We are a camera-accessory brand that sells online, and we need a folding, hand-held, three-axis stabiliser for filming with a phone.
Reviews and returns decide our sales: buyers send units back when they arrive loose or feel weak.

1. 500,000 a year, at a factory cost of at most 36 US dollars.
2. It steadies phones of 170 to 300 g. With our clamp and tracking module the load is up to 340 g, centred 11 mm in front of the clamp's back. Each axis follows at 120 degrees a second and turns at least 280 degrees.
3. It takes our existing clamp: a round back of 27.5 mm with a 10.8 mm wide key. Five 8 mm magnets sit 8.8 mm from its centre, in steps of 62 degrees starting 56 degrees from the key. Four contacts on a 2.4 mm square, 11 mm out under the key, feed the module.
4. Folded, without the clamp, it fits a case of 210 x 110 x 50 mm. It weighs at most 370 g.
5. It lengthens by at least 190 mm for group shots. At full length it survives a 10 N push on the phone.
6. It stands on a table unaided with the heaviest phone, even on a 5 degree slope when not lengthened. It also takes a 1/4"-20 tripod screw with at least 5.5 mm of thread.
7. One hand aims, records, changes mode, switches view and zooms.
8. It runs 10 hours with a balanced phone, and charges within 3 hours from USB-C at 5 V, 1.5 A.
9. Folded in the parcel, no arm may swing and the drives may not start. It survives a 1 m drop in its box, a closed car at 60 °C, and being turned by hand as far as it goes.
10. Our maker moulds plastics and assembles by hand. Its moulds have side cores but no lifters.

## Design

**What the motors must hold**

The load weighs 0.34 x 9.81 = 3.3 N. Held 30 mm off a motor's axis it asks for 0.1 N m all the time, which is a big, hungry motor. So the three axes have to pass close to the phone's centre of mass, and the arms have to help with the balance.

A small geared motor would give the torque cheaply, but its backlash shows in the picture, and a user who turns the head by hand works against the gears. I choose direct drive: a 22.5 mm stator inside a 14-pole ring magnet, good for an estimated 0.023 N m continuously and 0.04 N m at the peak. That holds 0.023 / 3.3 = 7 mm of offset.

The middle axis (roll) crosses the end axis (tilt) 7 mm in front of the mount's face. The load's centre then lies 3.6 mm off the roll axis and asks for 3.3 x 0.0036 = 0.012 N m. The upper arm and tilt motor hang on the other side and take some of that back.

The load's centre lies about 9 mm beyond the pan axis on purpose. With the grip held level it pulls 3.3 x 0.009 = 0.03 N m one way. The long arm and roll motor, some 45 g at 55 mm, pull 0.024 N m the other way, and the hinge adds to that. Over the range of phones I expect no more than about 0.015 N m to remain.

A 300 g phone of 160 x 80 mm has an inertia of 0.3 x (0.16² + 0.08²) / 12 = 0.0008 kg m². With 0.02 N m to spare it reaches 120 degrees a second in about 0.1 s.

The cost aim settles the rest of the motor. All three are the same, so sleeve, yoke, shaft and driver board are each made 1.5 million times a year. Two linear Hall sensors on the driver board read the rotor's own magnet, in place of an absolute encoder with a second magnet. They repeat with each pole pair, so pan and roll count from the folded position. Slip rings go too: 280 degrees is less than a turn, so a lug and a rib stop each axis, at 331, 312 and 324 degrees.

Each shaft runs in two 5 x 11 x 4 mm bearings, 5.5 mm apart. At 280 N static rating the pair bears 280 x 0.0055 = 1.5 N m. The head held level asks the pan bearings for about 0.5 N m.

**Four wires through everything**

Motor drivers in the grip would need three phase leads and sensor leads for each axis. With a driver board in each joint, 9 V, ground and a data pair are enough. They run as one flat ribbon, slit into single wires in the 3 mm bores of the shafts, and as a coil in the rod.

**A grip that hides a rod, a cell and a tripod**

Legs that always hang under the grip would add their 58 mm of travel to the folded length: 186 + 58 = 244 mm, against 210 allowed. So the legs slide into the lower half of the grip on a zinc hub. They are curved steel blades 1 mm thick, 62 mm from the pin to the foot's end. The cell and the controls take the upper half, and the rod runs behind the cell.

The rod needs three moving tubes. With two, each must travel 95 mm, which leaves the first bush under 9 mm long. With three, each travels 65.7 mm, 197 mm in all, and the bushes are 38, 30 and 22 mm long. The tubes aren't round, so the head can't twist on them. Each is 1.5 mm smaller than the last, which holds twice a 0.2 mm wall, a 0.45 mm bronze bush and 0.05 mm of clearance on each side of it.

The smallest tube, 7 x 8.5 mm, decides the steel. Head and phone held level put about 1 N m into it at its bush, and the 10 N push adds 10 x 0.207 = 2.1 N m. With a section modulus of 11 mm³ that is 280 MPa. Annealed stainless yields near 205 MPa. Quarter-hard 301 yields above 500 MPa and can still be dimpled, which is how bushes and shoes are held. Rubber pads in acetal shoes brake each tube with about 18 N, against 5 N of head and phone.

The pivot at the rod's tip lets the head swing by 90 degrees. A level head asks for 0.6 N m there. Disc springs keep the clamp tight as it wears, for an estimated 1.1 N m. The pan base that it clamps is die-cast aluminium, as plastic lugs would creep.

**Folding, and staying folded**

The short and long arms meet in a hinge with face cams. The spring is compressed by 3.35 mm at about 25 N/mm, so it presses with about 85 N. The head asks for up to 0.45 N m about this hinge. The ramps alone give about 0.4, and with friction I expect 0.7.

Folded, a lug on the long arm drops into a slot in the pan cap, and a nub on the upper arm into a notch over the trigger. The nub is there to hold pan and roll without brakes. A magnet beside the nub closes a reed switch, on which the main board cuts the drives.

**Plastics, joints and controls**

The arms and motor housings are moulded in PA6-GF30 for stiffness at low mass, and the grip's shells in PC-ABS for its surface. Without lifters there are no inside snap hooks, so I use screws under a peel-off grip pad, and glue. The glue is a reactive polyurethane, since a hot-melt would soften in the car.

The thumb has a joystick and three buttons, the forefinger a trigger. A wheel on the side zooms.

The cell is an 18650 of 3.6 V and 3.35 Ah, or 12 Wh. It lies close behind the main board. A linear charger would lose (5 − 3.6) x 1.5 = 2.1 W against it, so the charger is a switching one, at about 0.5 W.

**Assembly and service**

The motors are built on the bench, each with its outgoing lead already through its shaft. Then come the arms, the head, and the rod with frame and cell. Hub and legs go on the base, the rod stands on it, and the front shell with the main board closes the front. The head is bolted to the rod's tip and plugged in through a hatch in the pan base. The rear shell, pad and wheel finish it.

**Check against the brief**

- Cost: not costed; parts, moulds and labour have to be added up against the 36 dollars before release. One motor for all axes, Hall sensors on the driver boards, and no slip rings serve it.
- Load and speed: met on paper, with 0.015 N m to hold out of 0.023, and 120 degrees a second reached in about 0.1 s. The balance is to be tested with the lightest and heaviest phones.
- Turning range: met, 312 degrees at the least for the 280 asked. With the pan axis upright, though, roll stops 55 to 57 degrees past level on one side.
- Clamp: the fit is met, with a seat of 27.6 mm at its floor for the 27.5 mm back, an 11 mm notch for the 10.8 mm key, and magnets and contacts at the places given. The magnets' pull, about 15 N, is to be tested.
- Folded size: met, about 186 x 96 x 42 mm in a case of 210 x 110 x 50. The deeper pan and roll motors add at most 9 mm to the first figure, the tilt motor 4.5 mm to the second.
- Mass: met as drawn, about 330 g of 370. The catch and the deeper motors have to stay within the other 40 g.
- Lengthening: met, 3 x 65.7 = 197 mm, over the 190.
- 10 N push: not met. The tubes hold, with at most 3.9 N m / 11 mm³ = 355 MPa in the smallest. At the phone's edge, 80 mm beyond its middle, 10 N bend the small bush with 10 x 0.287 + 1 = 3.9 N m. With a length of 16 mm I would expect it to yield near 3.6 N m; with its 22 mm it bears about 3.6 x 22 / 16 = 5 N m, which is to be tested. With the head level, the push at that edge can also put 10 x 0.2 + 0.5 = 2.5 N m on the pan bearings, over their 1.5. They must sit 10 mm apart, for 280 x 0.01 = 2.8 N m, which makes each motor 4.5 mm deeper; the housings, the fold and the balance have to be worked out again round that. Pushed the way they fold, the hinge and the rod's pivot give way first. At the phone's edge, with the axes at their stops, the push can lever the clamp off its magnets, which hold about 15 x 0.014 = 0.2 N m. The phone then drops, perhaps on someone, so the mount needs a catch that holds the clamp against 10 x 0.08 = 0.8 N m; where it can grip has to be worked out on the clamp itself, and taking the phone off will need one more movement. The model that follows has neither this catch nor the wider bearing spacing, and it can't be released without both.
- Standing: the tipping edge is about 45 mm from the grip's axis, and the whole leans 10 mm towards it. With the centre of mass 217 mm up, it tips at about 9 degrees, beyond the slope of 5: met. With the rod out it tips at about 5.
- Tripod screw: met, 8.5 mm of thread where 5.5 will do.
- One-handed use: met in layout; reach is to be tested with small hands.
- Running time: 12 Wh / 1.2 W = 10 hours, with no reserve. To be tested; a reserve takes a cell of more capacity or a lower draw.
- Charging: about 2.5 hours expected. To be tested, with the cell's temperature.
- Parcel: met for the drives, which are off. Whether pan and roll can still turn together round the shallow nub is to be tested; if so, nub and notch must be deeper. The round mount itself can still turn. The drop is to be tested.
- Hot car: to be tested.
- Turning by hand: every axis has stops. Wear of the ribbon in the bare steel bores of the shafts is to be tested; if it chafes, they need a liner.
- Making: no inside hooks call for lifters. Whether side cores free every other undercut has to be settled with the maker, and the metal parts must be bought in.

The price of glue is service. Top ring and base are bonded to both shells, so a new cell means breaking those bonds.

design.py (build123d, millimetres) builds the pieces and their assembly, and ends with product, the parts list, where each made piece names the folder of its shop programs. Its other words: bodies: what moves as one, the first standing still; joins: how the copies of a body hold; joints: a tree, each at 0 in the pose drawn; stops: copies that meet at the end of a range; followers: pushed along until they touch; springs: their two ends; cables: drawn only; order: each copy with the way it comes from, and how far; show: about six seconds of the product at work; yearly: how many are made in a year; spec: the ratings, loads, sizes and flows of such a product; drives: what moves each axis; tools: tool points with their payload. Part 1 of 3:

FILE: design.py
"""Folding three-axis phone gimbal with a telescopic rod and a tripod in its grip."""
import math
from bisect import bisect
from functools import cache
from itertools import accumulate

from build123d import *


DRAFT = 1.0
GLUE = 0.05
COVE = 0.7  # inside corners of the arms and motor housings, half their wall
SHUT_OFF = 4  # degrees to the pull, of an edge at which the halves of a mould meet
GATE_FLAT = 0.45  # on a rim that fits closely; with the rim's play, room for a gate's vestige of 0.5

# ---- Axes, as the gimbal stands
PAN_AT, PAN_LEAN = (0.5, 0, 160), 15
HINGE_X, HINGE_Z, ARM_LEAN = -32, 21.5, 31
ARM_LENGTH, ARM_OFFSET = 68.5, 2
TILT_AT, TILT_LEAN = (18, 0, 80.5), 74
PAN_POSE, ROLL_POSE = -47, -21
TILT_POSE = -170
PAN_RANGE, ROLL_RANGE, TILT_RANGE = (-85, 246), (-134, 178), (-54, 270)  # 331, 312 and 324 degrees
FOLD, PIVOT_SWING, ROD_STROKE = 123, 90, 197

# ---- Motor, one size for all three axes; z = 0 at the rim of its yoke
STATOR_D, STACK, SLOTS, COIL_END = 22.5, (0.1, 5.1), 12, 0.9
TOOTH_TURN = 180 / SLOTS  # the stator is bonded on with a slot over each screw's tip
AIR_GAP, MAGNET_T, MAGNET_H = 0.25, 1.0, 5
YOKE_D, YOKE_H, YOKE_T, YOKE_BEND, YOKE_COLLAR = 27, 8, 1, 2, 0.6
YOKE_SCREW_R, STATOR_SCREW_R, SCREW_ANGLES = 6.8, 10.6, (60, 180, 300)
SHAFT_D, SHAFT_BORE, SHAFT_SEAT, SHAFT_PLAY, SHAFT_HEAD_D, SHAFT_HEAD_H, SHAFT_END, SHAFT_THREAD, SHAFT_MOUTH = 5, 3, 5.5, 0.03, 8, 0.8, -6.2, -2.6, 0.5
BEARING_D, BEARING_W, BEARING_Z, BEARING_SEAT = 11, 4, (-2.8, 2.7), 10.99  # MR115ZZ, static rating 280 N: the pair bears 1.5 N m
SPACER_D, SHIM_T = 6.5, 0.3
SPACER_T = BEARING_Z[1] - BEARING_Z[0] - BEARING_W  # picked by thickness to preload the bearings; the nut clamps the stack solid
SLEEVE_D, SLEEVE_COLLAR_D, SLEEVE_RIB_D, SLEEVE_Z, SLEEVE_LEAD = 12.6, 13.6, 9.8, (-4.6, 5.8), 0.25
STAR_Z, STAR_W = (-2.9, -0.9), 4
PCB_T, DRIVER_R, DRIVER_BORE = 0.8, 13.6, 12.8
DRIVER_Z = STAR_Z[0] - PCB_T
PLUG_R, PLUG_ANGLES, PLUG_PITCH, PLUG_DEPTH, PLUG_H = 10.2, (120, 240), 1.2, 4.5, 1.6  # Molex Pico-EZmate
PHASE_R, PHASE_ANGLES = 11.9, (-25, -15, -5)
BULKHEAD, SMALL_SCREW, SMALL_CLEAR, TAP_DRILL, PILOT_D = 1.2, 1.6, 1.9, 1.25, 1.35
BOARD_CLEAR, BOARD_PILOT, BOARD_PILOT_L = 1.6, 1.1, 3.8
PAN_MOTOR_Z, ROLL_MOTOR_Z, TILT_MOTOR_Z, PAN_MOTOR_TURN = 5, -0.4, -2.6, 60
RUN_GAP, STOP_R, STOP_DIP = 0.2, (13.9, 14.85), 1.8

# ---- Pan housing, fork and fold hinge
PAN_R, PAN_Z, PAN_WALL = 17.5, (1.5, 17.5), 1.5
PAN_CAP_R, PAN_CAP_Z, PAN_DISH_R, PAN_DISH = 16.1, 15.9, 13, 0.5
FORK_Y, FORK_Z, FORK_BACK, FORK_BEND, FORK_FLOOR = (5.8, 10.1), (6.4, 17), 9.3, 11, 1.15
CHEEK_R, BARREL_R, BARREL_Y, ARM_END = 8, 7.8, 5.6, 5.5
CAP_D, CAP_Y = 14, (9.6, 10.8)
CAM_D, CAM_Y, CAM_ROOT_D, CAM_TEETH, CAM_PRESS = 10.4, (-4.7, -3.2), 8.8, 12, 0.02
LOBE_H, LOBE_RAMP, LOBE_DIP = 1.2, 55, 0.65
SLIDER_LOBE, SLIDER_FLOOR, SLIDER_END, SLIDER_BORE, KEYS_ROUND, KEY_W, KEY_R, KEY_Y = 17, 1, 8.8, 9, 6, 2, 6, 6.3
PIN_D, PIN_HEAD_D, PIN_HEAD_Y, PIN_SOCKET, PIN_END, NUT_SEAT = 4, 8.6, (8.2, 9.4), 1.4, -9.4, -7
HINGE_SPRING = dict(wire=1.3, outer=8.8, active_coils=2.75, free_length=12)
SLIDER_FACE = CAM_Y[1] + 2 * LOBE_H - LOBE_DIP
WIRE_T, WIRE_W, WIRE_WAY, WIRE_BEND = 0.55, 1.9, 2.3, 3  # the harness is a flat ribbon; bends in thicknesses
GROOVE_R, GROOVE_END = 6.7, 24

# ---- Long arm and roll housing
ROLL_R, ARM_HALF, ARM_NECK, ARM_SEAM, ARM_BACK, ARM_ROUND, ARM_WALL = 16.6, 8.7, 12, -9.3, -11.1, 3, 1.5
COVER_T, ARM_RIBS, FOLD_LUG_X, FOLD_LUG = 1.0, (26, 37, 48), 22.3, (1.6, 6, 1.5)
ARM_FLOOR = -RUN_GAP - 1.4
ROLL_TOP, ROLL_CAP_R, ROLL_CAP_Z, ROLL_CAP_EDGE = 11.6, 15.3, 10.5, 5
ROOT_BLEND, TONGUE_TOP, TONGUE_WALL, TONGUE_SCREWS, TONGUE_PILOT = 2.6, 34.5, 1.4, (18.5, 31), 4.1
ROOT_TOP = ROLL_TOP + ROOT_BLEND

# ---- Upper arm and mount; the arm's sides as (x, z) about the tilt axis
UPPER_FACE, UPPER_SEAM, UPPER_KNEE, UPPER_HALF, UPPER_NECK, UPPER_WALL, UPPER_ROUND = 7.8, 14, 58, 8.8, 11, 1.4, 1.2
UPPER_DIP, UPPER_RIBS, SEAM_KNEE, SEAM_DIP = (-18.5, -2.6), (-41, -31), 55, -15
TILT_R, TILT_BACK_R, TILT_SEAM = 16.3, 15.1, -10.6
COVER_CROWN = [(-85, 3.4), (-29, 3.4), (-23, 3.8), (-17, 3.6), (-12, 3.7), (-4, 4.2), (7, 3.1), (15, 1.7)]
COVER_BUMP, NUB_Z, NUB_SIZE, NUB_TOP = (-12, 4), 31.5, (3, 4.4), 19.5
COVER_TAB_X, FOLD_MAGNET_X = -36, -39.5
MOUNT_R, MOUNT_TOP, MOUNT_BORE = 16.7, 10.6, 14.9
RIM_TOP, RIM_BORE, RIM_NOTCH, FACE_Z = 12.7, 13.8, 11, (9.6, 11.5)
CONTACT_R, CONTACT_PITCH, CONTACT_D = 11, 2.4, 1.4
MAGNET_R, MAGNET_ANGLES, MAGNET_D, MAGNET_DISC, MAGNET_SKIN = 8.8, range(56, 305, 62), 8, 1.5, 0.8  # N42, about 15 N in all on the clamp's own magnets
SENSOR_R = 14.1  # it lies flat inside the housing's cove
MOUNT_SCREW_L = 3.5  # JCIS 10-70 precision screw, through board and bulkhead into the yoke

# ---- Grip; rows of z, front, seam, back, half width, fullness in front, fullness behind
GRIP_Z, GRIP_WALL, LIP, LIP_H = 20.5, 1.9, 0.9, 1
GRIP_ROWS = [(18, -17.4, 0, 17.4, 17.45, 2, 2), (23, -17.5, 0, 17.5, 17.5, 2, 2), (32, -18, 0, 17.7, 17.5, 2, 2), (45, -19, -0.2, 18.1, 17.6, 2.05, 2.05),
             (60, -19.8, -0.4, 18.4, 17.7, 2.1, 2.1), (76, -20.1, -0.6, 18.3, 17.7, 2.1, 2.1), (92, -19.9, -0.7, 17.8, 17.5, 2.1, 2.15), (99, -20.1, -0.6, 17, 17.4, 2.1, 2.2),
             (104, -21.4, -0.3, 15.9, 17.3, 2.3, 2.25), (108, -26.5, 0, 15.3, 17.3, 2.6, 2.3), (112, -31, 0.4, 15, 17.3, 2.9, 2.3), (117, -32, 0.9, 15.5, 17.4, 3.2, 2.3),
             (122, -32, 1.5, 17.7, 17.5, 3.4, 2.3), (127, -31.5, 2, 21.3, 17.5, 3.4, 2.3), (131, -31, 2.2, 21.9, 17.5, 3.4, 2.4), (141, -29.5, 2.4, 21.2, 17.5, 3.4, 2.4),
             (147, -28, 2.1, 20.6, 17.4, 3.4, 2.3), (150, -24, 1.8, 20.2, 17.3, 3, 2.2), (153, -18.4, 1.5, 19.7, 17.2, 2.3, 2.1), (156, -16.3, 1.2, 19.1, 17.1, 2, 2),
             (160, -17.2, 0.5, 18.2, 17.1, 2, 2), (167, -19, -1.3, 16.4, 17.1, 2, 2)]
CHIN_SKEW = 4.5
PANEL_AT, PANEL_LEAN, PANEL_WALL = (-22.6, 150), 6, 2.1
PAD_T, PAD_EDGE = 0.85, [(3.4, 27, 3), (2.5, 92), (3.2, 112), (4.8, 125.5, 6), (24, 130), (24, 26)]
RING_R, RING_T, RING_SKIRT = (15, 17.3), 1.25, (15.65, -2.8)
SHELL_SCREWS = [(y, z) for z in (88.5, 106) for y in (-12.9, 12.9)]

# ---- Controls, as (y, z) on the front of the grip
WINDOW_Z, WINDOW_W, WINDOW_H, WINDOW_ROUND, WINDOW_T = 142.5, 26, 12, 3.5, 1.05
BUTTONS = {"Mode": (-7.5, 142.5, 7.4, -24.7), "Record": (-9, 128, 7.4, -27), "Switch": (-7, 114, 7.8, -27.5)}  # y, z, diameter, x of the top
BEZELS = {"Record": -26.2, "Switch": -27.1}
BUTTON_SEAT, BUTTON_WALL, BUTTON_TRAVEL = -20.9, 0.95, 0.25
KEY_PAD_D, KEY_PAD_T, KEY_PAD_FITTED = 2, 0.8, 0.55  # foam between post and switch, which takes up 0.2 either way
STICK_AT, STICK_BEZEL_D, STICK_BEZEL_X, STICK_CAP_D, STICK_CAP_X = (6, 123.5), 17, -28.2, 9.6, (-29.6, -32.2)
STICK_PIVOT_X, STICK_SWING, STICK_D, STICK_BODY, DOME_R = -22, 14, 2, (11, 3.2), 6.6
LAMPS = [(0, 142.5), (4, 142.5), (8, 142.5)]
WINDOW_GATE = (2, 139)  # on the window's back, over a hole in the shell that takes its vestige
MAIN_X, MAIN_EDGE = -17.9, [(13.2, 110.5, 3), (13.2, 146.5, 3), (-13.2, 146.5, 3), (-13.2, 118, 3), (-7.8, 110.5, 3)]
MAIN_SCREWS = [(-11, 135.2), (10.8, 134.5), (7.2, 113.5)]
MAIN_PLUGS = {"cell": (-9.4, 121.5), "head": (9.4, 120.2), "port": (9.4, 141.3), "trigger": (-9.4, 141.8)}  # their wires leave sideways
SWITCH_SIZE, SWITCH_STEM = (4.2, 2.8, 1.4), (1.6, 0.5)  # C&K KMR2
WHEEL_AT, WHEEL_D, WHEEL_Y, WHEEL_FLUTES, WHEEL_STEM, WHEEL_HEX = (-12, 129), 13.5, (18.6, 24.5), 36, 3.6, 2
PORT_AT, PORT_SIZE = (2.3, 139), (3.2, 8.9, 6.5)  # USB Type-C receptacle, mouth 8.34 x 2.56
SIDE_Y, SIDE_SCREWS, SIDE_PLUG = 10.1, [(7.6, 128.5), (7.6, 136)], (-6.5, 140.3)
SIDE_PEGS, SIDE_PEG_D = [(-3.8, 127.5), (7.6, 132.25)], 1.2  # they place the encoder within 0.1
SIDE_EDGE = [(15.9, 123.5, 1.5), (15.9, 145.5, 1.5), (-5.2, 145.5, 1), (-5.2, 142.5, 1), (-10.5, 142.5, 1.5), (-10.5, 123.5, 1.5)]  # notched for the pivot bolt
ENCODER_SIZE, CRUSH_RIB, KNOB_GRIP, WHEEL_PUSH, WHEEL_HOLE = (7.5, 2.8), 0.5, 0.2, 0.25, 4.3
TRIGGER_HALF, TRIGGER_Z, TRIGGER_RIBS = 6.5, (128.5, 147.6), 11
TRIGGER_PIVOT, TRIGGER_SWING, TRIGGER_STOP, TRIGGER_SWITCH_Z, TRIGGER_SPRING_Z = (16, 145.5), 2, 17.4, 132.3, 137.6
TRIGGER_SPRING = dict(wire=0.3, outer=3, active_coils=6, free_length=8.5)
REED_AT, REED_SIZE = (-3.7, 136.8), (1.9, 6.4)  # behind the trigger; the folded arm's magnet gives it about 4 mT

# ---- Inside the grip
FLOOR_HOLE, FLOOR_NOSE, LEDGE_X = (-1.2, 7), -17.2, -15.6
CELL_X, CELL_Z, CELL_D, CELL_L, CELL_BAY = -8.4, 84.1, 18.5, 66, 18.85  # 18650 cell at its largest, 65.3 long, with tabs and insulators; 1.5 of room above it
CELL_STRIP, CELL_STRIP_Z = (5, 1.6), (28, 56)  # its protection board lies along its side
FRAME_X, FRAME_FLOOR, FRAME_T, BRIDGES, SADDLES = (0.9, 2.3), 82.7, 1.2, [(98, 103), (126, 140)], (96, 117, 127.5, 134)
ROD_X, ROD_TOP, TUBE_SIZE, TUBE_STEP, TUBE_WALL, SHOE_PLAY = 7, 139, (11.5, 13, 4.5), 1.5, 0.2, 0.1
BUSH_L, BUSH_WALL, BUSH_FIT, SHOE_FLANGE, SHOE_PLUG, SHOE_BORE, COIL_D = 38, 0.45, 0.05, 4, 4, 5.7, 5.2
DIMPLE_D, DIMPLE_DEPTH, DIMPLE_SLOPE, SHOE_DIMPLE_Z, BUSH_HOLE, BUSH_DIMPLE, BUSH_DIMPLES = 2.4, 0.4, 45, 1.7, 2, 0.3, (3, 8)
BRAKE_SIZE, SQUEEZE, HUB_SQUEEZE = (2.4, 2.4, 1.5), 0.35, 0.25  # stock sheet of 65 Shore A, in pairs: about 18 N of drag on each tube, 12 N on the tripod
BRAKE_POCKET, HUB_POCKET = 4, 3.2  # across a shoe's flank and in the hub's collar, so that the squeezed rubber has room to bulge
STAGE = ROD_STROKE / 3
PIVOT_AT, EYE_R, EYE_Y, LUG_Y, WEB_T, TIP_PLUG, PIVOT_HOLE = (8.2, 0, 145.5), 4, 3, 4.6, 2.4, 7, 3.1
LUG_R, WEB_SLIT = 4.2, 1.3
DISC_D, DISC_BORE, DISC_T, DISC_RISE, DISCS = 8, 3.2, 0.5, 0.08, 2  # free rise 0.2; a nested pair under the bolt's head and one under its nut follow the wear: 580 N, about 1.1 N m of friction
BASE_Z, BASE_R, STUB_Z, STUB_FLAT, STUB_R = (21.6, 23), 16.2, 14.5, 6.7, 9.6
SOCKET_D, SOCKET_PRESS, SOCKET_FLANGE, SOCKET_THREAD, SOCKET_PITCH = 9, 0.06, (10.5, 1), 6.35, 1.27  # 1/4"-20 UNC tripod socket
PAN_BASE_R, PAN_BASE_Z, PAN_BASE_WALL = 14.9, (-4.2, 2.3), 1.2
POST_D, HEAD_ROOM, POST_DRAFT = 6.5, 3.9, 3  # the counterbore has DIN 974's size at the head's seat
HATCH_X, HATCH_W, BUNG_LIP, BUNG_BEAD = (-11.6, -2.8), 7.2, 0.7, 0.3

# ---- Tripod; a leg is drawn hanging down from its pin, its back towards +x
LEG_ANGLES, LEG_PIN_R, LEG_PIN_Z, LEG_SWING, TRIPOD_STROKE = (180, 300, 60), 12.6, 18.4, 78, 58
BLADE_R, BLADE_T, BLADE_ARC, BLADE_ROOT, BLADE_CORNER, BLADE_KEY = 15.3, 1, 84, 3.4, 1.5, 1.6
FOOT_S, FOOT_R, FOOT_CHORD, FOOT_HALF, FOOT_LIP = (56, 62), 17.2, 7, 13.4, 18.2
HUB_R, HUB_T, HUB_COLLAR, COLLAR_X, EAR_R, EAR_Y, HEEL_RISE = 15.2, 1.6, 39.5, 2.45, 1.9, (3.55, 5), 2.05
KNUCKLE_Y, LUG_L, LEG_PIN_D, LEG_PIN_HOLE = (2.05, 3.45), 12, 1.5, 1.485
LEG_SPRING_WIRE, LEG_SPRING_R, LEG_SPRING_PITCH, LEG_SPRING_ARM, LEG_SPRING_WRAP = 0.4, 1.15, 0.46, 4, 6 * 360 + 303
BRAKE_Z, COLLAR_WAIST = HUB_COLLAR - 2, 31

# ---- Frames
PAN_BASE = Pos(PAN_AT) * Rot(0, -PAN_LEAN, 0)
PAN = PAN_BASE * Rot(0, 0, PAN_POSE)
IN_FORK = Pos(HINGE_X, 0, HINGE_Z) * Rot(0, -ARM_LEAN, 0)
HINGE = PAN * IN_FORK * Rot(-90, 0, 0)
LONG_ARM = PAN * IN_FORK * Pos(ARM_OFFSET, 0, ARM_LENGTH) * Rot(0, 90, 0)
ROLL = LONG_ARM * Rot(0, 0, ROLL_POSE)
IN_ROLL = Pos(TILT_AT) * Rot(0, -TILT_LEAN, 0)
UPPER_ARM = ROLL * IN_ROLL
MOUNT = UPPER_ARM * Rot(0, 0, TILT_POSE)
ROLL_FOLDED = PAN_BASE * IN_FORK * Rot(0, FOLD, 0) * Pos(ARM_OFFSET, 0, ARM_LENGTH) * Rot(0, 90, 0)
STATORS = [PAN_BASE * Pos(0, 0, PAN_MOTOR_Z) * Rot(0, 0, PAN_MOTOR_TURN), LONG_ARM * Pos(0, 0, ROLL_MOTOR_Z), UPPER_ARM * Pos(0, 0, TILT_MOTOR_Z) * Rot(0, 0, 180)]
ROTORS = [PAN * Pos(0, 0, PAN_MOTOR_Z) * Rot(0, 0, 180), ROLL * Pos(0, 0, ROLL_MOTOR_Z), MOUNT * Pos(0, 0, TILT_MOTOR_Z)]
LEGS = [Rot(0, 0, a) * Pos(LEG_PIN_R, 0, LEG_PIN_Z) * Rot(0, -LEG_SWING, 0) for a in LEG_ANGLES]
PANEL = Pos(PANEL_AT[0], 0, PANEL_AT[1]) * Rot(0, PANEL_LEAN, 0) * Plane((0, 0, 0), (0, -1, 0), (-1, 0, 0)).location
SIDE_BOARD = Plane((0, SIDE_Y, 0), (-1, 0, 0), (0, 1, 0)).location
FLIP = Rot(180, 0, 0)


def facing_user(x, y=0, z=0):
    """Local z points at the user, local y up."""
    return Plane((x, y, z), (0, -1, 0), (-1, 0, 0)).location


def facing_away(x, y=0, z=0):
    return Plane((x, y, z), (0, 1, 0), (1, 0, 0)).location


# ---- Plain shapes
def sin(a):
    return math.sin(math.radians(a))


def cos(a):
    return math.cos(math.radians(a))


def taper(height, angle=DRAFT):
    return abs(height) * math.tan(math.radians(angle))


def polar(r, a):
    return r * cos(a), r * sin(a)


def outline(corners, plane=Plane.XY):
    """A closed wire through (u, v) or (u, v, corner radius)."""
    at, turns = [Vector(c[0], c[1]) for c in corners], []
    for k, c in enumerate(corners):
        a, b = (at[k - 1] - at[k]).normalized(), (at[(k + 1) % len(at)] - at[k]).normalized()
        half, r = a.get_angle(b) / 2, c[2] if len(c) > 2 else 0
        turns.append([at[k] + a * (r * cos(half) / sin(half)), at[k] + (a + b).normalized() * (r / sin(half) - r), at[k] + b * (r * cos(half) / sin(half))] if r else [at[k]])
    edges = []
    for turn, following in zip(turns, turns[1:] + turns[:1]):
        if len(turn) == 3:
            edges.append(Edge.make_three_point_arc(*turn))
        if (following[0] - turn[-1]).length > 1e-6:
            edges.append(Edge.make_line(turn[-1], following[0]))
    return Wire([plane * e for e in edges])


def turned(corners):
    """A body of revolution about z through (r, z)."""
    return Solid.revolve(Face(outline(corners, Plane.XZ)), 360, Axis.Z)


def peg(d, z0, z1, at=(0, 0), draft=DRAFT):
    """A round boss or core pin, d across at z0, narrowing towards z1."""
    return Pos(*at) * turned([(0, z0), (d / 2, z0), (d / 2 - taper(z1 - z0, draft), z1), (0, z1)])


def cup(d, z0, z1, draft=DRAFT):
    """The room in a moulded drum, d across at its mouth z0, with a cove round its floor z1."""
    return turned([(0, z0), (d / 2, z0), (d / 2 - taper(z1 - z0, draft), z1, COVE), (0, z1)])


def rod(d, z0, z1, at=(0, 0)):
    return peg(d, z0, z1, at, 0)


def ring(d0, d1, z0, z1):
    return turned([(d0 / 2, z0), (d1 / 2, z0), (d1 / 2, z1), (d0 / 2, z1)])


def between(*wires):
    return Solid.make_loft(list(wires), ruled=True)


def prism(corners, z0, z1):
    return Solid.extrude(Face(outline(corners, Plane.XY.offset(z0))), (0, 0, z1 - z0))


def across(corners, y0, y1):
    """A side view through (x, z), drawn out along y."""
    return Solid.extrude(Face(outline(corners, Plane.XZ.offset(-y0))), (0, y1 - y0, 0))


def block(x, y, z0, z1, r=0, draft=0):
    """A box over the spans x and y at z0, with corners r, narrowing towards z1."""
    def level(z, t):
        (x0, x1), (y0, y1), corner = sorted(x), sorted(y), r and r - t
        return [(x0 + t, y0 + t, corner), (x1 - t, y0 + t, corner), (x1 - t, y1 - t, corner), (x0 + t, y1 - t, corner)], Plane.XY.offset(z)
    if not draft:
        return prism(level(z0, 0)[0], z0, z1)
    return between(outline(*level(z0, 0)), outline(*level(z1, taper(z1 - z0, draft))))


def span(width, middle=0):
    return middle - width / 2, middle + width / 2


def gate_flat(rim, z0, z1):
    """What a flat for the gate takes off a rim that reaches so far along x."""
    return block((rim - math.copysign(GATE_FLAT, rim), 2 * rim), span(4 * abs(rim)), z0, z1)


def sector(r0, r1, middle, angle, z0, z1, draft=0):
    """Part of a ring, narrowing from z0 to z1."""
    def level(z, t):
        half = angle / 2 - math.degrees(t / r0)
        inner, outer = ([Vector(*polar(r, middle + k * half), z) for k in (-1, 0, 1)] for r in (r0 + t, r1 - t))
        return Wire([Edge.make_three_point_arc(*outer), Edge.make_line(outer[2], inner[2]), Edge.make_three_point_arc(*inner[::-1]), Edge.make_line(inner[0], outer[0])])
    return between(level(z0, 0), level(z1, taper(z1 - z0, draft)))


def hexagon(flats, z0, z1):
    return prism([polar(flats / 2 / cos(30), 60 * k) for k in range(6)], z0, z1)


def keyhole(r, half, neck, length, z, inset=0):
    """A motor's circle that runs out along x into an arm."""
    r, half, neck = r - inset, half - inset, neck + inset
    centre = Vector(math.sqrt((r + neck) ** 2 - (half + neck) ** 2), half + neck, z)
    touch, start, end = Vector(centre.X * r / (r + neck), centre.Y * r / (r + neck), z), Vector(centre.X, half, z), Vector(length - inset, half, z)
    bend = centre + ((touch + start) / 2 - centre).normalized() * neck
    other = lambda p: Vector(p.X, -p.Y, z)
    return Wire([Edge.make_three_point_arc(other(touch), (-r, 0, z), touch), Edge.make_three_point_arc(touch, bend, start), Edge.make_line(start, end), Edge.make_line(end, other(end)),
                 Edge.make_line(other(end), other(start)), Edge.make_three_point_arc(other(start), other(bend), other(touch))])


def smooth(rows, x, column=1):
    """A value on a fair curve through a table that never overshoots it."""
    x = min(max(x, rows[0][0]), rows[-1][0])
    k = min(bisect([r[0] for r in rows], x) - 1, len(rows) - 2)
    rate = lambda i: (rows[i + 1][column] - rows[i][column]) / (rows[i + 1][0] - rows[i][0])
    def slope(i):
        p, q = rate(max(i - 1, 0)), rate(min(i, len(rows) - 2))
        return 2 * p * q / (p + q) if p * q > 0 else 0
    h = rows[k + 1][0] - rows[k][0]
    t = (x - rows[k][0]) / h
    return (1 + 2 * t) * (1 - t) ** 2 * rows[k][column] + t * (1 - t) ** 2 * h * slope(k) + t * t * (3 - 2 * t) * rows[k + 1][column] + t * t * (t - 1) * h * slope(k + 1)


def arch(half, rise, n, plane, lean=2.0, spans=14):
    """Half a superellipse from u = half to u = -half, rising along v by rise(u); both feet lean in."""
    fine = []
    for k in range(241):
        c, s = cos(k * 0.75), abs(sin(k * 0.75)) ** (2 / n) * (0 < k < 240)
        u = math.copysign(abs(c) ** (2 / n), c)
        fine.append(Vector(u * (half - taper(rise(u * half) * s, lean)), rise(u * half) * s))
    run = [0, *accumulate((b - a).length for a, b in zip(fine, fine[1:]))]
    spots = [(bisect(run, s := run[-1] * k / spans) - 1, s) for k in range(1, spans)]
    points = [fine[0], *(fine[i] + (fine[i + 1] - fine[i]) * ((s - run[i]) / (run[i + 1] - run[i])) for i, s in spots), fine[-1]]
    ways = [Vector(-sin(lean), way * math.copysign(cos(lean), rise(0))) * (run[-1] / spans) for way in (1, -1)]
    return plane * Edge.make_spline(points, ways, parameters=list(range(spans + 1)), scale=False)


def closed(edge, corners, plane):
    """The edge, closed by straight lines through the corners."""
    stops = [edge @ 1, *(plane.from_local_coords(c) for c in corners), edge @ 0]
    return Wire([edge, *(Edge.make_line(a, b) for a, b in zip(stops, stops[1:]))])


# ---- Motor
def make_stator_core():
    with BuildPart() as core:
        with BuildSketch(Plane.XY.offset(STACK[0])):
            Circle(7.3)
            with PolarLocations(8.9, SLOTS, TOOTH_TURN):
                Rectangle(4, 1.8)
        extrude(amount=STACK[1] - STACK[0])
        with PolarLocations(0, SLOTS, TOOTH_TURN):
            add(sector(10.6, STATOR_D / 2, 0, 24, *STACK))
        add(rod(SLEEVE_D + 0.03, -1, 6), mode=Mode.SUBTRACT)
    return core.part


def make_stator_winding():
    low, high = STACK[0] - COIL_END, STACK[1] + COIL_END
    with BuildPart() as winding:
        with PolarLocations(0, SLOTS, TOOTH_TURN):
            add(facing_away(0) * block(span(3.6), (low, high), 7.45, 10.45, 0.9))
            add(block((7, 11), span(1.8), *STACK), mode=Mode.SUBTRACT)
        add(ring(14.4, 15.6, low + 0.1, low + 0.6))
    return winding.part


def make_ring_magnet():
    with BuildPart() as magnet:
        add(ring(STATOR_D + 2 * AIR_GAP, STATOR_D + 2 * (AIR_GAP + MAGNET_T) - GLUE, 0, MAGNET_H))
    return magnet.part


def make_rotor_yoke():
    """Its three threads run on into drawn collars."""
    r, top = YOKE_D / 2, YOKE_H - YOKE_T
    with BuildPart() as yoke:
        add(turned([(0, YOKE_H), (r, YOKE_H, YOKE_BEND + YOKE_T), (r, 0), (r - YOKE_T, 0), (r - YOKE_T, top, YOKE_BEND), (0, top)]))
        add([rod(TAP_DRILL + YOKE_T, top - YOKE_COLLAR, top, polar(YOKE_SCREW_R, a)) for a in SCREW_ANGLES])
        with Locations((0, 0, YOKE_H)):
            Hole(SHAFT_SEAT / 2, YOKE_T)
            with PolarLocations(YOKE_SCREW_R, 3, SCREW_ANGLES[0]):
                Hole(SMALL_SCREW / 2, YOKE_T + YOKE_COLLAR)
    return yoke.part


def make_motor_shaft():
    """Hollow for the harness, with both mouths flared and tumbled smooth; bonded in the yoke, which its nut (M5 x 0.5) draws against the head."""
    r, bore, seat, head, under, top = SHAFT_D / 2, SHAFT_BORE / 2, (SHAFT_SEAT - SHAFT_PLAY) / 2, SHAFT_HEAD_D / 2, YOKE_H - YOKE_T, YOKE_H + SHAFT_HEAD_H
    with BuildPart() as shaft:
        add(turned([(bore, SHAFT_END + SHAFT_MOUTH), (bore + SHAFT_MOUTH, SHAFT_END), (r - 0.3, SHAFT_END), (r, SHAFT_END + 0.3), (r, under), (seat, under + 0.3), (seat, YOKE_H), (head, YOKE_H),
                    (head, top - 0.3), (head - 0.3, top), (bore + SHAFT_MOUTH, top), (bore, top - SHAFT_MOUTH)]))
    return shaft.part


def sleeve_star():
    with BuildPart() as star:
        with PolarLocations(0, 3, SCREW_ANGLES[0]):
            add(block((SLEEVE_D / 2 - 0.5, STATOR_SCREW_R + STAR_W / 2), span(STAR_W), *STAR_Z, 1.9, 2))
    return star.part


def make_motor_sleeve():
    r, seat, (low, high), lead = SLEEVE_D / 2, BEARING_SEAT / 2, SLEEVE_Z, SLEEVE_LEAD
    with BuildPart() as sleeve:
        add(turned([(0, low), (r - lead, low), (r, low + lead), (r, STAR_Z[0]), (SLEEVE_COLLAR_D / 2, STAR_Z[0]), (SLEEVE_COLLAR_D / 2 - 0.1, STACK[0]), (r, STACK[0]), (r, high - lead), (r - lead, high), (0, high)]))
        add(sleeve_star())
        add(turned([(0, low), (seat + lead, low), (seat, low + lead), (seat, BEARING_Z[0] + BEARING_W), (SLEEVE_RIB_D / 2, BEARING_Z[0] + BEARING_W), (SLEEVE_RIB_D / 2, BEARING_Z[1]),
                    (seat, BEARING_Z[1]), (seat, high - lead), (seat + lead, high), (0, high)]), mode=Mode.SUBTRACT)
        with Locations((0, 0, STAR_Z[1])), PolarLocations(STATOR_SCREW_R, 3, SCREW_ANGLES[0]):
            Hole(SMALL_SCREW / 2, 3)
    return sleeve.part


def make_driver_board():
    with BuildPart() as board:
        with BuildSketch():
            Circle(DRIVER_R)
            Circle(DRIVER_BORE / 2, mode=Mode.SUBTRACT)
            with PolarLocations(STATOR_SCREW_R, 3, SCREW_ANGLES[0]):
                Circle(SMALL_CLEAR / 2, mode=Mode.SUBTRACT)
        extrude(amount=PCB_T)
    return board.part


def stop_angles(pose, travel):
    """The width of a rotor's lug at 180 degrees and of the rib that it meets, and where that rib stands."""
    return (360 - travel[1] + travel[0]) / 2 - 0.3, pose + sum(travel) / 2


def rotor_fittings(housing, z, turn=0):
    """The seat of a motor's yoke under a bulkhead: pilot for the shaft's head and three screws."""
    top = z + YOKE_H + BULKHEAD
    return housing.cut(rod(SHAFT_HEAD_D + 0.1, top - 2, top), *(rod(SMALL_CLEAR, top - 2, top, polar(YOKE_SCREW_R, a + turn)) for a in SCREW_ANGLES))


def stop_lug(z, travel):
    width = stop_angles(0, travel)[0]
    return sector(STOP_R[0] - 0.1, 15.9, 180, width + 0.6, z + YOKE_H + 0.2, RUN_GAP, 0.6) + sector(*STOP_R, 180, width, RUN_GAP + 0.2, -STOP_DIP)


def stop_rib(z, pose, travel):
    width, angle = stop_angles(pose, travel)
    return sector(STOP_R[0] - 0.1, 15.5, angle, width + 0.4, z + DRIVER_Z - 0.2, -RUN_GAP - 0.2, 0.6)


def stator_openings(z, turn=0):
    """Through a stator's bulkhead: pilot, screws, and three windows that open to the middle, so that the wires run straight out of their plugs."""
    low, high = z + DRIVER_Z - BULKHEAD, z + DRIVER_Z
    return [rod(SLEEVE_D + 0.1, low, high), *(rod(SMALL_CLEAR, low, high, polar(STATOR_SCREW_R, a + turn)) for a in SCREW_ANGLES),
            *(sector(5, 13.3, a + turn, 66, low - COVE, high) for a in (0, *PLUG_ANGLES))]


def top_edges(shape):
    return shape.edges().group_by(Axis.Z)[-1]


def arm_room(room, floor_edges, r, bulkhead):
    """An arm's channel, which runs on shallower behind the bulkhead of its stator's drum, of radius r; both floors meet the walls in a cove."""
    with BuildPart() as shallow:
        add(room & block(span(3 * r), span(3 * r), -40, bulkhead))
        fillet(top_edges(shallow.part), COVE)
    with BuildPart() as channel:
        add(room)
        fillet(floor_edges(channel.part), COVE)
        add(peg(2 * r, 0, bulkhead - COVE - 0.1), mode=Mode.SUBTRACT)
        add(shallow.part)
    return channel.part


# ---- Pan motor's base and housing
PIVOT_IN_BASE = (PAN_BASE.inverse() * Pos(PIVOT_AT)).position
PAN_POSTS = [polar(STATOR_SCREW_R, a + PAN_MOTOR_TURN) for a in SCREW_ANGLES]


def pan_base_room():
    (low, high), r = PAN_BASE_Z, PAN_BASE_R - PAN_BASE_WALL
    return turned([(0, low + PAN_BASE_WALL), (r - 0.9, low + PAN_BASE_WALL, 0.8), (r - 0.05, 0), (r + 0.05, high + 3), (0, high + 3)])


def hatch(grow, z0, z1):
    return block((HATCH_X[0] - grow, HATCH_X[1] + grow), span(HATCH_W + 2 * grow), z0, z1, 1.5 + grow)


def pan_base_casting():
    """Die-cast cup under the pan stator; its cone lifts out of the grip along the rod. The fork's web is slit, so that the bolt can close the lugs on the rod's tip.
    The rod's lead is plugged in through the hatch in its floor."""
    (low, high), x, z, seat = PAN_BASE_Z, PIVOT_IN_BASE.X, PIVOT_IN_BASE.Z, PAN_MOTOR_Z + DRIVER_Z
    width, angle = stop_angles(PAN_POSE, PAN_RANGE)
    shell = turned([(0, low), (PAN_BASE_R - taper(low, PAN_LEAN + 1), low, 0.8), (PAN_BASE_R, 0), (PAN_BASE_R - 0.05, high), (0, high)])
    with BuildPart() as base:
        add(shell)
        add(pan_base_room(), mode=Mode.SUBTRACT)
        add([peg(POST_D, low + 0.5, seat, at, POST_DRAFT) & shell for at in PAN_POSTS])
        add(sector(STOP_R[0] - 0.15, STOP_R[1] + 0.02, angle, width + 0.3, high - 0.1, high + 2.4, 1.5))
        lug = [(x - 5.6, low + 0.5), (x - LUG_R + 0.3, z - LUG_R, LUG_R - 0.1), (x + LUG_R - 0.3, z - LUG_R, LUG_R - 0.1), (x + 5.6, low + 0.5)]
        add(across(lug, -9, 9) & block(span(20, x), span(2 * (LUG_Y + taper(low - z - 2.5, 0.6))), low + 1, z - 6, draft=0.6))
        add(block(span(20, x), span(2 * (EYE_Y + taper(11.5, 0.6))), z - 6, low, draft=0.6), mode=Mode.SUBTRACT)
        add(across([(x - WEB_T / 2 - 0.2, low), (x - WEB_T / 2, z + EYE_R + 0.3), (x + WEB_T / 2, z + EYE_R + 0.3), (x + WEB_T / 2 + 0.2, low)], -EYE_Y - 0.1, EYE_Y + 0.1))
        add(block(span(2 * WEB_T, x), span(WEB_SLIT), z + EYE_R, low, draft=1), mode=Mode.SUBTRACT)
        add(hatch(0, low, low + PAN_BASE_WALL + 0.2), mode=Mode.SUBTRACT)
        for at in PAN_POSTS:
            add([peg(HEAD_ROOM + 2 * taper(seat - BULKHEAD - low, POST_DRAFT), low, seat - BULKHEAD, at, POST_DRAFT), rod(SMALL_CLEAR, low, seat, at)], mode=Mode.SUBTRACT)
    return base.part


def make_pan_base():
    with BuildPart() as base:
        add(pan_base_casting())
        add(Pos(PIVOT_IN_BASE) * Rot(90, 0, 0) * rod(PIVOT_HOLE, -6, 6), mode=Mode.SUBTRACT)
    return base.part


BUNG_SLIT_X = HATCH_X[1] - 1.6


def make_hatch_bung():
    """Snaps into the hatch of the pan base."""
    low = PAN_BASE_Z[0]
    top = low + PAN_BASE_WALL
    with BuildPart() as bung:
        add([hatch(BUNG_LIP, low - 0.8, low), hatch(0, low, top + 0.8)])
        add([facing_away(0) * prism([(k * (HATCH_W / 2 - 0.2), top), (k * (HATCH_W / 2 + BUNG_BEAD), top), (k * HATCH_W / 2, top + 0.8), (k * (HATCH_W / 2 - 0.2), top + 0.8)], HATCH_X[0] + 1.6, BUNG_SLIT_X - 0.8) for k in (-1, 1)])
        add(block((HATCH_X[0] + 1, BUNG_SLIT_X - 1.3), span(HATCH_W - 2), top + 0.8, low + 0.3, 0.5, 2), mode=Mode.SUBTRACT)
        add(block(span(WIRE_T, BUNG_SLIT_X), (-WIRE_W / 2, HATCH_W), low - 1, top + 1), mode=Mode.SUBTRACT)
    return bung.part


def in_fork(x, z):
    p = (IN_FORK * Pos(x, 0, z)).position
    return p.X, p.Z


def fork_back(inset):
    """Where the fork's sloping back meets its floor."""
    x, z = in_fork(inset - FORK_BACK, 0)
    return x + taper(z - FORK_Z[0] - inset, ARM_LEAN), FORK_Z[0] + inset, FORK_BEND - inset


def fork_width():
    grow = taper(HINGE_Z, 0.6)
    return block((-50, -8), span(2 * (FORK_Y[1] + grow)), 0, 35, draft=0.6)


def fork_pocket():
    top, back = 35, in_fork(FORK_FLOOR - FORK_BACK, 20)
    side = across([(-PAN_R - 0.1, FORK_Z[0] + FORK_FLOOR), (-PAN_R + 0.2, PAN_Z[1]), (-PAN_R + 0.3, top), back, fork_back(FORK_FLOOR)], -9, 9)
    return side & block((-60, 0), span(2 * (FORK_Y[0] + taper(top - HINGE_Z, 0.6))), top, 0, draft=0.6)


def pan_drum():
    return peg(2 * PAN_R, *PAN_Z)


def pan_room():
    return cup(2 * (PAN_R - PAN_WALL), PAN_Z[0], PAN_MOTOR_Z + YOKE_H)


def slider_keys(grow, z0, z1):
    return [Rot(0, 0, 90 + 360 * k / KEYS_ROUND) * block((SLIDER_BORE / 2 + 0.3, KEY_R + grow), span(KEY_W + grow), z0, z1) for k in range(KEYS_ROUND)]


def hinge_cores():
    """What the two side cores take out of the cheeks: cap seats, the slider's bore with keyways that run right through, the nut's pocket."""
    far = rod(CAP_D + 0.1, CAP_Y[0], 14).fuse(peg(CAM_D + 0.12, CAP_Y[0], FORK_Y[0] - 0.3, draft=0.5), *slider_keys(0.1, FORK_Y[0] - 0.3, CAP_Y[0]))
    near = rod(CAP_D + 0.1, -14, -CAP_Y[0]) + hexagon(5.6, -CAP_Y[0], NUT_SEAT) + rod(3.1, NUT_SEAT, 0.3 - FORK_Y[0])
    return [IN_FORK * Rot(-90, 0, 0) * core for core in (far, near)]


def make_pan_housing():
    """The pan rotor's drum with the short arm and the fork of the fold hinge."""
    side = [(-10, FORK_Z[0]), (-10, FORK_Z[1]), (HINGE_X + CHEEK_R + 0.1, FORK_Z[1]), (HINGE_X + CHEEK_R - 0.02, HINGE_Z), in_fork(-4, ARM_END - 0.03), in_fork(-FORK_BACK, ARM_END - 0.03), fork_back(0)]
    top = PAN_MOTOR_Z + YOKE_H + BULKHEAD
    with BuildPart() as arm:
        add(across(side, -12, 12))
        add(fork_width(), mode=Mode.INTERSECT)
        under = [e for e in arm.edges() if abs(e.center().Y) > 9 and e.center().Z < FORK_Z[1] - 1 and e.center().X < -11]
        fillet(under, 2.5)
        add(IN_FORK * Rot(90, 0, 0) * rod(2 * CHEEK_R, -12, 12) & fork_width())
    with BuildPart() as housing:
        add(pan_drum())
        fillet(housing.edges().sort_by(Axis.Z)[-1], 0.4)
        add(arm.part)
        add(fork_pocket(), mode=Mode.SUBTRACT)
        add(pan_room(), mode=Mode.SUBTRACT)
        add(sector(STOP_R[0] - 0.1, PAN_R - 1, 180, stop_angles(0, PAN_RANGE)[0] + 0.7, top - 1, PAN_BASE_Z[1] + 0.4, 0.6))
        add([rod(2 * PAN_CAP_R + 0.2, PAN_CAP_Z, 20), cup(2 * PAN_CAP_R - 1.8, PAN_CAP_Z, top)], mode=Mode.SUBTRACT)
        add([block((-19, -10), span(2 * FORK_Y[0] - 0.2), PAN_CAP_Z, 20), block((-19, -10), span(WIRE_WAY), top, 20)], mode=Mode.SUBTRACT)
        add(hinge_cores(), mode=Mode.SUBTRACT)
    return rotor_fittings(housing.part, PAN_MOTOR_Z, 180)


FOLD_SLOT = (IN_FORK * Rot(0, FOLD, 0) * Pos(ARM_OFFSET + FOLD_LUG[2] - RUN_GAP, 0, ARM_LENGTH - FOLD_LUG_X)).position


def make_pan_cap():
    """The lug of the folded arm comes to rest in its slot; the rib under its tongue pins the harness down."""
    low, high, (w, length, _) = PAN_CAP_Z + GLUE, PAN_Z[1], FOLD_LUG
    with BuildPart() as cap:
        add(turned([(0, low), (PAN_CAP_R, low), (PAN_CAP_R, high), (PAN_CAP_R - 0.6, high), (PAN_DISH_R, high - PAN_DISH), (0, high - PAN_DISH)]))
        add(block((HINGE_X + BARREL_R - 0.6, 0.5 - PAN_CAP_R + 1.5), span(2 * FORK_Y[0] - 0.4), low, FORK_Z[1]))
        add(block(span(1.6, -PAN_CAP_R), span(WIRE_WAY - 0.2), low, PAN_MOTOR_Z + YOKE_H + BULKHEAD + WIRE_T))
        add(block(span(w + 2.2, FOLD_SLOT.X), span(length + 2.2), low, FOLD_SLOT.Z - 1.1, 1.5) & rod(2 * PAN_CAP_R - 2, 0, high))
        add(block(span(w + 0.4, FOLD_SLOT.X), span(length + 0.4), high, FOLD_SLOT.Z - 0.03, 0.9, 2), mode=Mode.SUBTRACT)
    return cap.part


# ---- Fold hinge, drawn along z from the middle of the barrel
def lobes(half, z0, z1):
    """Two opposite face-cam lobes on the x axis, standing on z0; half: their half angle where cam and slider meet at rest."""
    up = math.copysign(1, z1 - z0)
    level, run = z1 - up * LOBE_DIP / 2, 2 / taper(1, LOBE_RAMP)
    flank = lambda k: Rot(0, 0, k * half + 90) * across([(k * run, level - 2 * up), (-k * run, level + 2 * up), (k * 9, level + 2 * up), (k * 9, level - 2 * up)], -9, 9)
    lobe = ring(5.6, CAM_ROOT_D - 0.1, z0 - up * 0.1, z1).cut(flank(1), flank(-1))
    return [lobe, Rot(0, 0, 180) * lobe]


def cam_spline(grow, z0, z1):
    teeth = [Rot(0, 0, 360 * k / CAM_TEETH) * block((0, CAM_D), span(1.2 + 2 * grow), z0, z1) for k in range(CAM_TEETH)]
    return rod(CAM_ROOT_D + 2 * grow, z0, z1).fuse(*teeth) & rod(CAM_D, z0, z1)


def make_hinge_cam():
    """Pressed into the barrel by its spline, and greased. The slider rides on its ramps at both ends of the fold, 0.55 short of their foot: 85 N of spring hold about 0.7 N m."""
    with BuildPart() as cam:
        add(cam_spline(0, *CAM_Y))
        add([Rot(0, 0, -FOLD / 2) * lobe for lobe in lobes(FOLD / 2 - SLIDER_LOBE, CAM_Y[1], CAM_Y[1] + LOBE_H)])
        add(rod(PIN_D + 0.1, *CAM_Y), mode=Mode.SUBTRACT)
    return cam.part


def make_hinge_slider():
    """Cup round the spring: journal of the barrel, keyed in the fork's cheek."""
    floor = SLIDER_FACE + SLIDER_FLOOR
    with BuildPart() as slider:
        add(ring(PIN_D + 0.1, CAM_D, SLIDER_FACE, SLIDER_END))
        add(slider_keys(0, KEY_Y, SLIDER_END))
        add(peg(SLIDER_BORE + 0.2, SLIDER_END, floor, draft=0.6), mode=Mode.SUBTRACT)
        add(lobes(SLIDER_LOBE, SLIDER_FACE, SLIDER_FACE - LOBE_H))
    return slider.part

def make_hinge_pin():
    low, high = PIN_HEAD_Y
    with BuildPart() as pin:
        add(turned([(0, PIN_END), (1.2, PIN_END), (1.5, PIN_END + 0.3), (1.5, -FORK_Y[0]), (PIN_D / 2, -FORK_Y[0]), (PIN_D / 2, low), (PIN_HEAD_D / 2, low, 0.2), (PIN_HEAD_D / 2, high, 0.3), (0, high)]))
        add(hexagon(2, high - PIN_SOCKET, high), mode=Mode.SUBTRACT)
    return pin.part


def coil(spring, length):
    with BuildPart() as tube:
        add(ring(spring["outer"] - 2 * spring["wire"], spring["outer"], 0, length))
    return tube.part


HINGE_SPRING_L = PIN_HEAD_Y[0] - SLIDER_FACE - SLIDER_FLOOR


def make_hinge_spring():
    return coil(HINGE_SPRING, HINGE_SPRING_L)


def make_hinge_cap():
    low, high = CAP_Y[0] + GLUE, CAP_Y[1]
    with BuildPart() as cap:
        add(turned([(0, low), (CAP_D / 2, low), (CAP_D / 2, high - 0.45), (CAP_D / 2 - 1, high), (0, high)]))
    return cap.part


# ---- Long arm, drawn about the roll axis with the hinge on +x
IN_BARREL = Pos(ARM_LENGTH, 0, -ARM_OFFSET) * Rot(0, -90, 0) * Rot(-90, 0, 0)


def long_outline(z, inset):
    return keyhole(ROLL_R, ARM_HALF, ARM_NECK, ARM_LENGTH + 5, z, inset)


@cache
def long_skin():
    with BuildPart() as skin:
        add(between(long_outline(-RUN_GAP, 0), long_outline(ARM_BACK, taper(ARM_BACK))))
        levels = skin.edges().filter_by(lambda e: e.center().X < ARM_LENGTH).group_by(Axis.Z)
        fillet(levels[0], ARM_ROUND)
        chamfer(skin.edges().filter_by(lambda e: e.center().X < ARM_LENGTH).group_by(Axis.Z)[-1], 0.25)
        add(block((ARM_LENGTH - ARM_END, 90), span(40), -20, 5), mode=Mode.SUBTRACT)
    return skin.part


def barrel_cores():
    bore = peg(CAM_D + 0.2, BARREL_Y, CAM_Y[1], draft=0.4) + cam_spline(-CAM_PRESS, *CAM_Y)
    return [IN_BARREL * core for core in (bore, rod(PIN_D + 0.1, -FORK_Y[0], CAM_Y[0]))]


def barrel_groove(start):
    """The harness winds into it as the arm folds. It runs out on a tangent where the fork still covers it, and leaves 0.95 or more to the fork's back."""
    (x, z), (dx, dz) = polar(GROOVE_R, GROOVE_END), polar(8, GROOVE_END + 90)
    slot = across([(start, -10), (12, -10), (12, z + dz), (x + dx, z + dz), (x, z), (0, 0), (0, -4.5), (start, -4.5)], *span(WIRE_WAY))
    return Pos(ARM_LENGTH, 0, -ARM_OFFSET) * (slot - Rot(90, 0, 0) * rod(2 * GROOVE_R, -3, 3))


def long_rib(x):
    """Across the channel; its roots are rounded by a quarter of the wall."""
    floor, tip = ARM_FLOOR, ARM_SEAM + 3
    flank = [(1.5, floor + 0.5, 0), (1.5, floor, 0), (0.6, floor, COVE / 2), (0.6 - taper(tip - floor), tip, 0)]
    return across([(x + u, z, r) for u, z, r in flank] + [(x - u, z, r) for u, z, r in flank[::-1]], -10, 10)


def make_long_arm():
    """Open at the back; holds the roll stator at one end and is the barrel of the fold hinge at the other. A post on the last rib pins the harness to the cover."""
    seat, end = ROLL_MOTOR_Z + DRIVER_Z, ARM_LENGTH - CHEEK_R - 1.8
    room = between(long_outline(ARM_SEAM, ARM_WALL), long_outline(ARM_FLOOR, ARM_WALL + taper(8, 0.6))) & block((-20, end), span(40), ARM_SEAM, 0, draft=1)
    room = arm_room(room, top_edges, ROLL_R + 0.1, seat - BULKHEAD).cut(*(long_rib(x) for x in ARM_RIBS))
    with BuildPart() as arm:
        add(long_skin())
        split(bisect_by=Plane.XY.offset(ARM_SEAM))
        add([IN_BARREL * rod(2 * CHEEK_R + 0.8, k * BARREL_Y, k * 12) for k in (-1, 1)], mode=Mode.SUBTRACT)
        add([IN_BARREL * rod(2 * BARREL_R, -BARREL_Y, BARREL_Y), IN_BARREL * rod(9, 0.04 - FORK_Y[0], 0)])
        add(room, mode=Mode.SUBTRACT)
        add(cup(2 * (ROLL_R - ARM_WALL), 0, seat), mode=Mode.SUBTRACT)
        add(stop_rib(ROLL_MOTOR_Z, ROLL_POSE, ROLL_RANGE))
        add(block(span(FOLD_LUG[0], FOLD_LUG_X), span(FOLD_LUG[1]), -RUN_GAP - 0.1, FOLD_LUG[2] - RUN_GAP, 0.7, 5))
        add(block(span(1.1, ARM_RIBS[-1]), span(4), ARM_SEAM + 3.2, ARM_BACK + COVER_T + WIRE_T, draft=1))
        add([barrel_groove(end - 1 - ARM_LENGTH), *barrel_cores(), *stator_openings(ROLL_MOTOR_Z)], mode=Mode.SUBTRACT)
    return arm.part


def make_long_arm_cover():
    inside, end = ARM_BACK + COVER_T, ARM_LENGTH - CHEEK_R - 2.1
    with BuildPart() as cover:
        add(long_skin())
        split(bisect_by=Plane.XY.offset(ARM_SEAM - GLUE), keep=Keep.BOTTOM)
        add(block((ARM_LENGTH - ARM_END - 0.1, 90), span(40), -20, 5), mode=Mode.SUBTRACT)
        add(between(long_outline(ARM_SEAM - 0.5, ARM_WALL + 0.08), long_outline(ARM_SEAM + 1, ARM_WALL + 0.12)) & block((-20, end), span(40), -20, 0))
        add(between(long_outline(ARM_SEAM + 1, ARM_WALL + 1), long_outline(inside, ARM_WALL + 1.1)) & block((-20, end + 1), span(40), -20, 0), mode=Mode.SUBTRACT)
        add(block((end, 90), span(WIRE_WAY), inside, 0), mode=Mode.SUBTRACT)
    return cover.part


# ---- Roll rotor's housing, whose two bores stand at 74 degrees
def roll_room():
    return cup(2 * (ROLL_R - 1.4), RUN_GAP, ROLL_MOTOR_Z + YOKE_H)


def roll_cap_shape(grow, z0, z1):
    return rod(2 * (ROLL_CAP_R + grow), z0, z1) & block((-20, ROLL_CAP_EDGE + grow), span(40), z0, z1)


def arm_half(x, z):
    """Half the upper arm's width at a place beside the roll axis."""
    return UPPER_HALF - taper(from_roll(x, z)[1], 0.7)


def arm_root():
    """The blend in which the upper arm rises from the roll housing."""
    with BuildPart() as root:
        add(block((UPPER_FACE, 25), span(2 * arm_half(UPPER_FACE, ROOT_TOP)), ROLL_TOP, ROOT_TOP + 1, UPPER_ROUND))
        foot = root.edges().group_by(Axis.Z)[0]
        add(block(span(70), span(70), ROLL_TOP - 1, ROLL_TOP))
        fillet([e for e in root.edges() if any((e.center() - f.center()).length < 0.01 for f in foot)], ROOT_BLEND)
        add(peg(2 * ROLL_R, RUN_GAP, ROOT_TOP), mode=Mode.INTERSECT)
    return root.part


def tongue_room(top):
    half = arm_half(UPPER_SEAM, ROOT_TOP) - UPPER_WALL - TONGUE_WALL
    return block((0, UPPER_SEAM - TONGUE_WALL), span(2 * half), top, ROLL_MOTOR_Z + YOKE_H + BULKHEAD, draft=0.5)


def harness_tunnel():
    """Under the arm's root, wide enough for a plug; it is formed through the bulkhead."""
    return block((ROLL_CAP_EDGE + 0.05, UPPER_FACE + UPPER_WALL + 0.6), span(6.6), ROLL_MOTOR_Z + YOKE_H - 0.1, ROLL_CAP_Z)


def make_roll_housing():
    """Its tongue lies in the channel of the upper arm, between the side walls, and is screwed to it at two places."""
    top, floor = ROLL_MOTOR_Z + YOKE_H + BULKHEAD, UPPER_FACE + UPPER_WALL
    with BuildPart() as housing:
        add([peg(2 * ROLL_R, RUN_GAP, ROLL_TOP), arm_root()])
        add(block((floor + 0.1, 20), span(2 * (arm_half(UPPER_SEAM, ROOT_TOP) - UPPER_WALL - 0.05)), ROOT_TOP, TONGUE_TOP, COVE, 0.5))
        add([roll_room(), block((UPPER_SEAM, 30), span(40), -5, 40)], mode=Mode.SUBTRACT)
        add(stop_lug(ROLL_MOTOR_Z, ROLL_RANGE))
        add([roll_cap_shape(0.05, ROLL_CAP_Z, 13), rod(2 * ROLL_CAP_R - 1.8, top, 13) & roll_cap_shape(0.05, top, 13), harness_tunnel()], mode=Mode.SUBTRACT)
        add(tongue_room(TONGUE_TOP) - block((-5, floor), span(20), 0, ROOT_TOP), mode=Mode.SUBTRACT)
        add([facing_away(0, 0, z) * rod(SMALL_CLEAR, floor + 1, 20) for z in TONGUE_SCREWS], mode=Mode.SUBTRACT)
    return rotor_fittings(housing.part, ROLL_MOTOR_Z)


def make_roll_cap():
    with BuildPart() as cap:
        add(roll_cap_shape(-0.05, ROLL_CAP_Z + GLUE, ROLL_TOP - 0.05))
    return cap.part


# ---- Upper arm, drawn about the tilt axis with the roll housing on -x
def from_roll(x, z):
    p = (IN_ROLL.inverse() * Pos(x, 0, z)).position
    return p.X, p.Z


def seam_line(drop=0):
    """The joint between the upper arm and its cover, from the roll motor to beyond the tilt motor."""
    corners = [from_roll(UPPER_SEAM, -10), (*from_roll(UPPER_SEAM, SEAM_KNEE), 9), (SEAM_DIP, TILT_SEAM, 9), (20, TILT_SEAM)]
    return [(x, z - drop, *r) for x, z, *r in corners]


def upper_side(inset):
    """The arm's cranked inner face, or the floor of its channel."""
    return [from_roll(UPPER_FACE + inset, 0), (*from_roll(UPPER_FACE + inset, UPPER_KNEE - inset / 2), 7 - inset), (UPPER_DIP[0] - inset / 3, UPPER_DIP[1] - inset, 5 + inset), (20, UPPER_DIP[1] - inset)]


def upper_plan(z0, z1, inset0, inset1):
    return Rot(0, 0, 180) * between(*(keyhole(TILT_BACK_R - 0.1, UPPER_HALF, UPPER_NECK, 90, z, inset) for z, inset in ((z0, inset0), (z1, inset1))))


def over_foot(z):
    return IN_ROLL.inverse() * block(span(120), span(60), z, 130)


def tilt_drum():
    return turned([(0, -RUN_GAP), (TILT_R, -RUN_GAP), (TILT_R - 0.4, TILT_SEAM + 1.9, 4), (TILT_BACK_R, TILT_SEAM), (0, TILT_SEAM)])


def face_edges(arm):
    """Where the cranked face, or the channel's floor, meets the arm's sides."""
    face = [f for f in arm.faces() if f.normal_at().Z > 0.5]
    return [e for e in arm.edges() if sum(e in f.edges() for f in face) == 1 and e.center().X > -74]


def upper_room():
    seat = TILT_MOTOR_Z + DRIVER_Z - BULKHEAD
    room = upper_plan(-30, 5, UPPER_WALL, UPPER_WALL + taper(35, 0.6)) & across([*upper_side(UPPER_WALL), (20, -40), (-90, -40)], -20, 20)
    return arm_room(room, face_edges, TILT_R + 0.2, seat) + cup(2 * TILT_BACK_R - 2.4, -20, seat)


def upper_arm_moulding():
    """Open at the back; screwed onto the tongue of the roll housing, it holds the tilt stator."""
    seat = TILT_MOTOR_Z + DRIVER_Z
    ribs = [block(span(1.3, x), span(20), 5, seam_z(x) + 2.2, draft=0.5) for x in UPPER_RIBS]
    places = [from_roll(UPPER_FACE + UPPER_WALL + 1.5, z) for z in TONGUE_SCREWS]
    bosses = [block(span(5, x), span(3.8), z + 5, z - 5, 1.8, 0.6) & IN_ROLL.inverse() * tongue_room(TONGUE_TOP) for x, z in places]
    with BuildPart() as arm:
        add(upper_plan(5, -30, -taper(5, 0.7), taper(30, 0.7)))
        add(across([*upper_side(0), (20, -40), (-90, -40)], -20, 20), mode=Mode.INTERSECT)
        fillet(face_edges(arm.part), UPPER_ROUND)
        add(over_foot(ROOT_TOP), mode=Mode.INTERSECT)
        add(tilt_drum())
        add(across([*seam_line(), (20, 9), (-90, 9)], -20, 20), mode=Mode.INTERSECT)
        add(upper_room().cut(*ribs, *bosses), mode=Mode.SUBTRACT)
        add(cup(2 * (TILT_R - 1.25), 0, seat), mode=Mode.SUBTRACT)
        add(stop_rib(TILT_MOTOR_Z, TILT_POSE, TILT_RANGE))
        add(stator_openings(TILT_MOTOR_Z, 180), mode=Mode.SUBTRACT)
    return arm.part


def make_upper_arm():
    with BuildPart() as arm:
        add(upper_arm_moulding())
        add([IN_ROLL.inverse() * facing_away(UPPER_SEAM - TONGUE_WALL, 0, z) * rod(PILOT_D, -TONGUE_PILOT, 1) for z in TONGUE_SCREWS], mode=Mode.SUBTRACT)
    return arm.part


@cache
def seam_z(x):
    seam = outline([*seam_line(), (20, 30), (-100, 30)])
    return min(p.Y for edge in seam.edges() for p in edge.find_intersection_points(Axis((x, 0, 0), (0, 1, 0))))


def cover_half(x):
    r, half = TILT_BACK_R, UPPER_HALF - taper(seam_z(x), 0.7)
    waist = math.sqrt((r + UPPER_NECK) ** 2 - (half + UPPER_NECK) ** 2)
    if x > -waist * r / (r + UPPER_NECK):
        return math.sqrt(r * r - x * x)
    return half + UPPER_NECK - math.sqrt(UPPER_NECK ** 2 - max(x + waist, 0) ** 2)
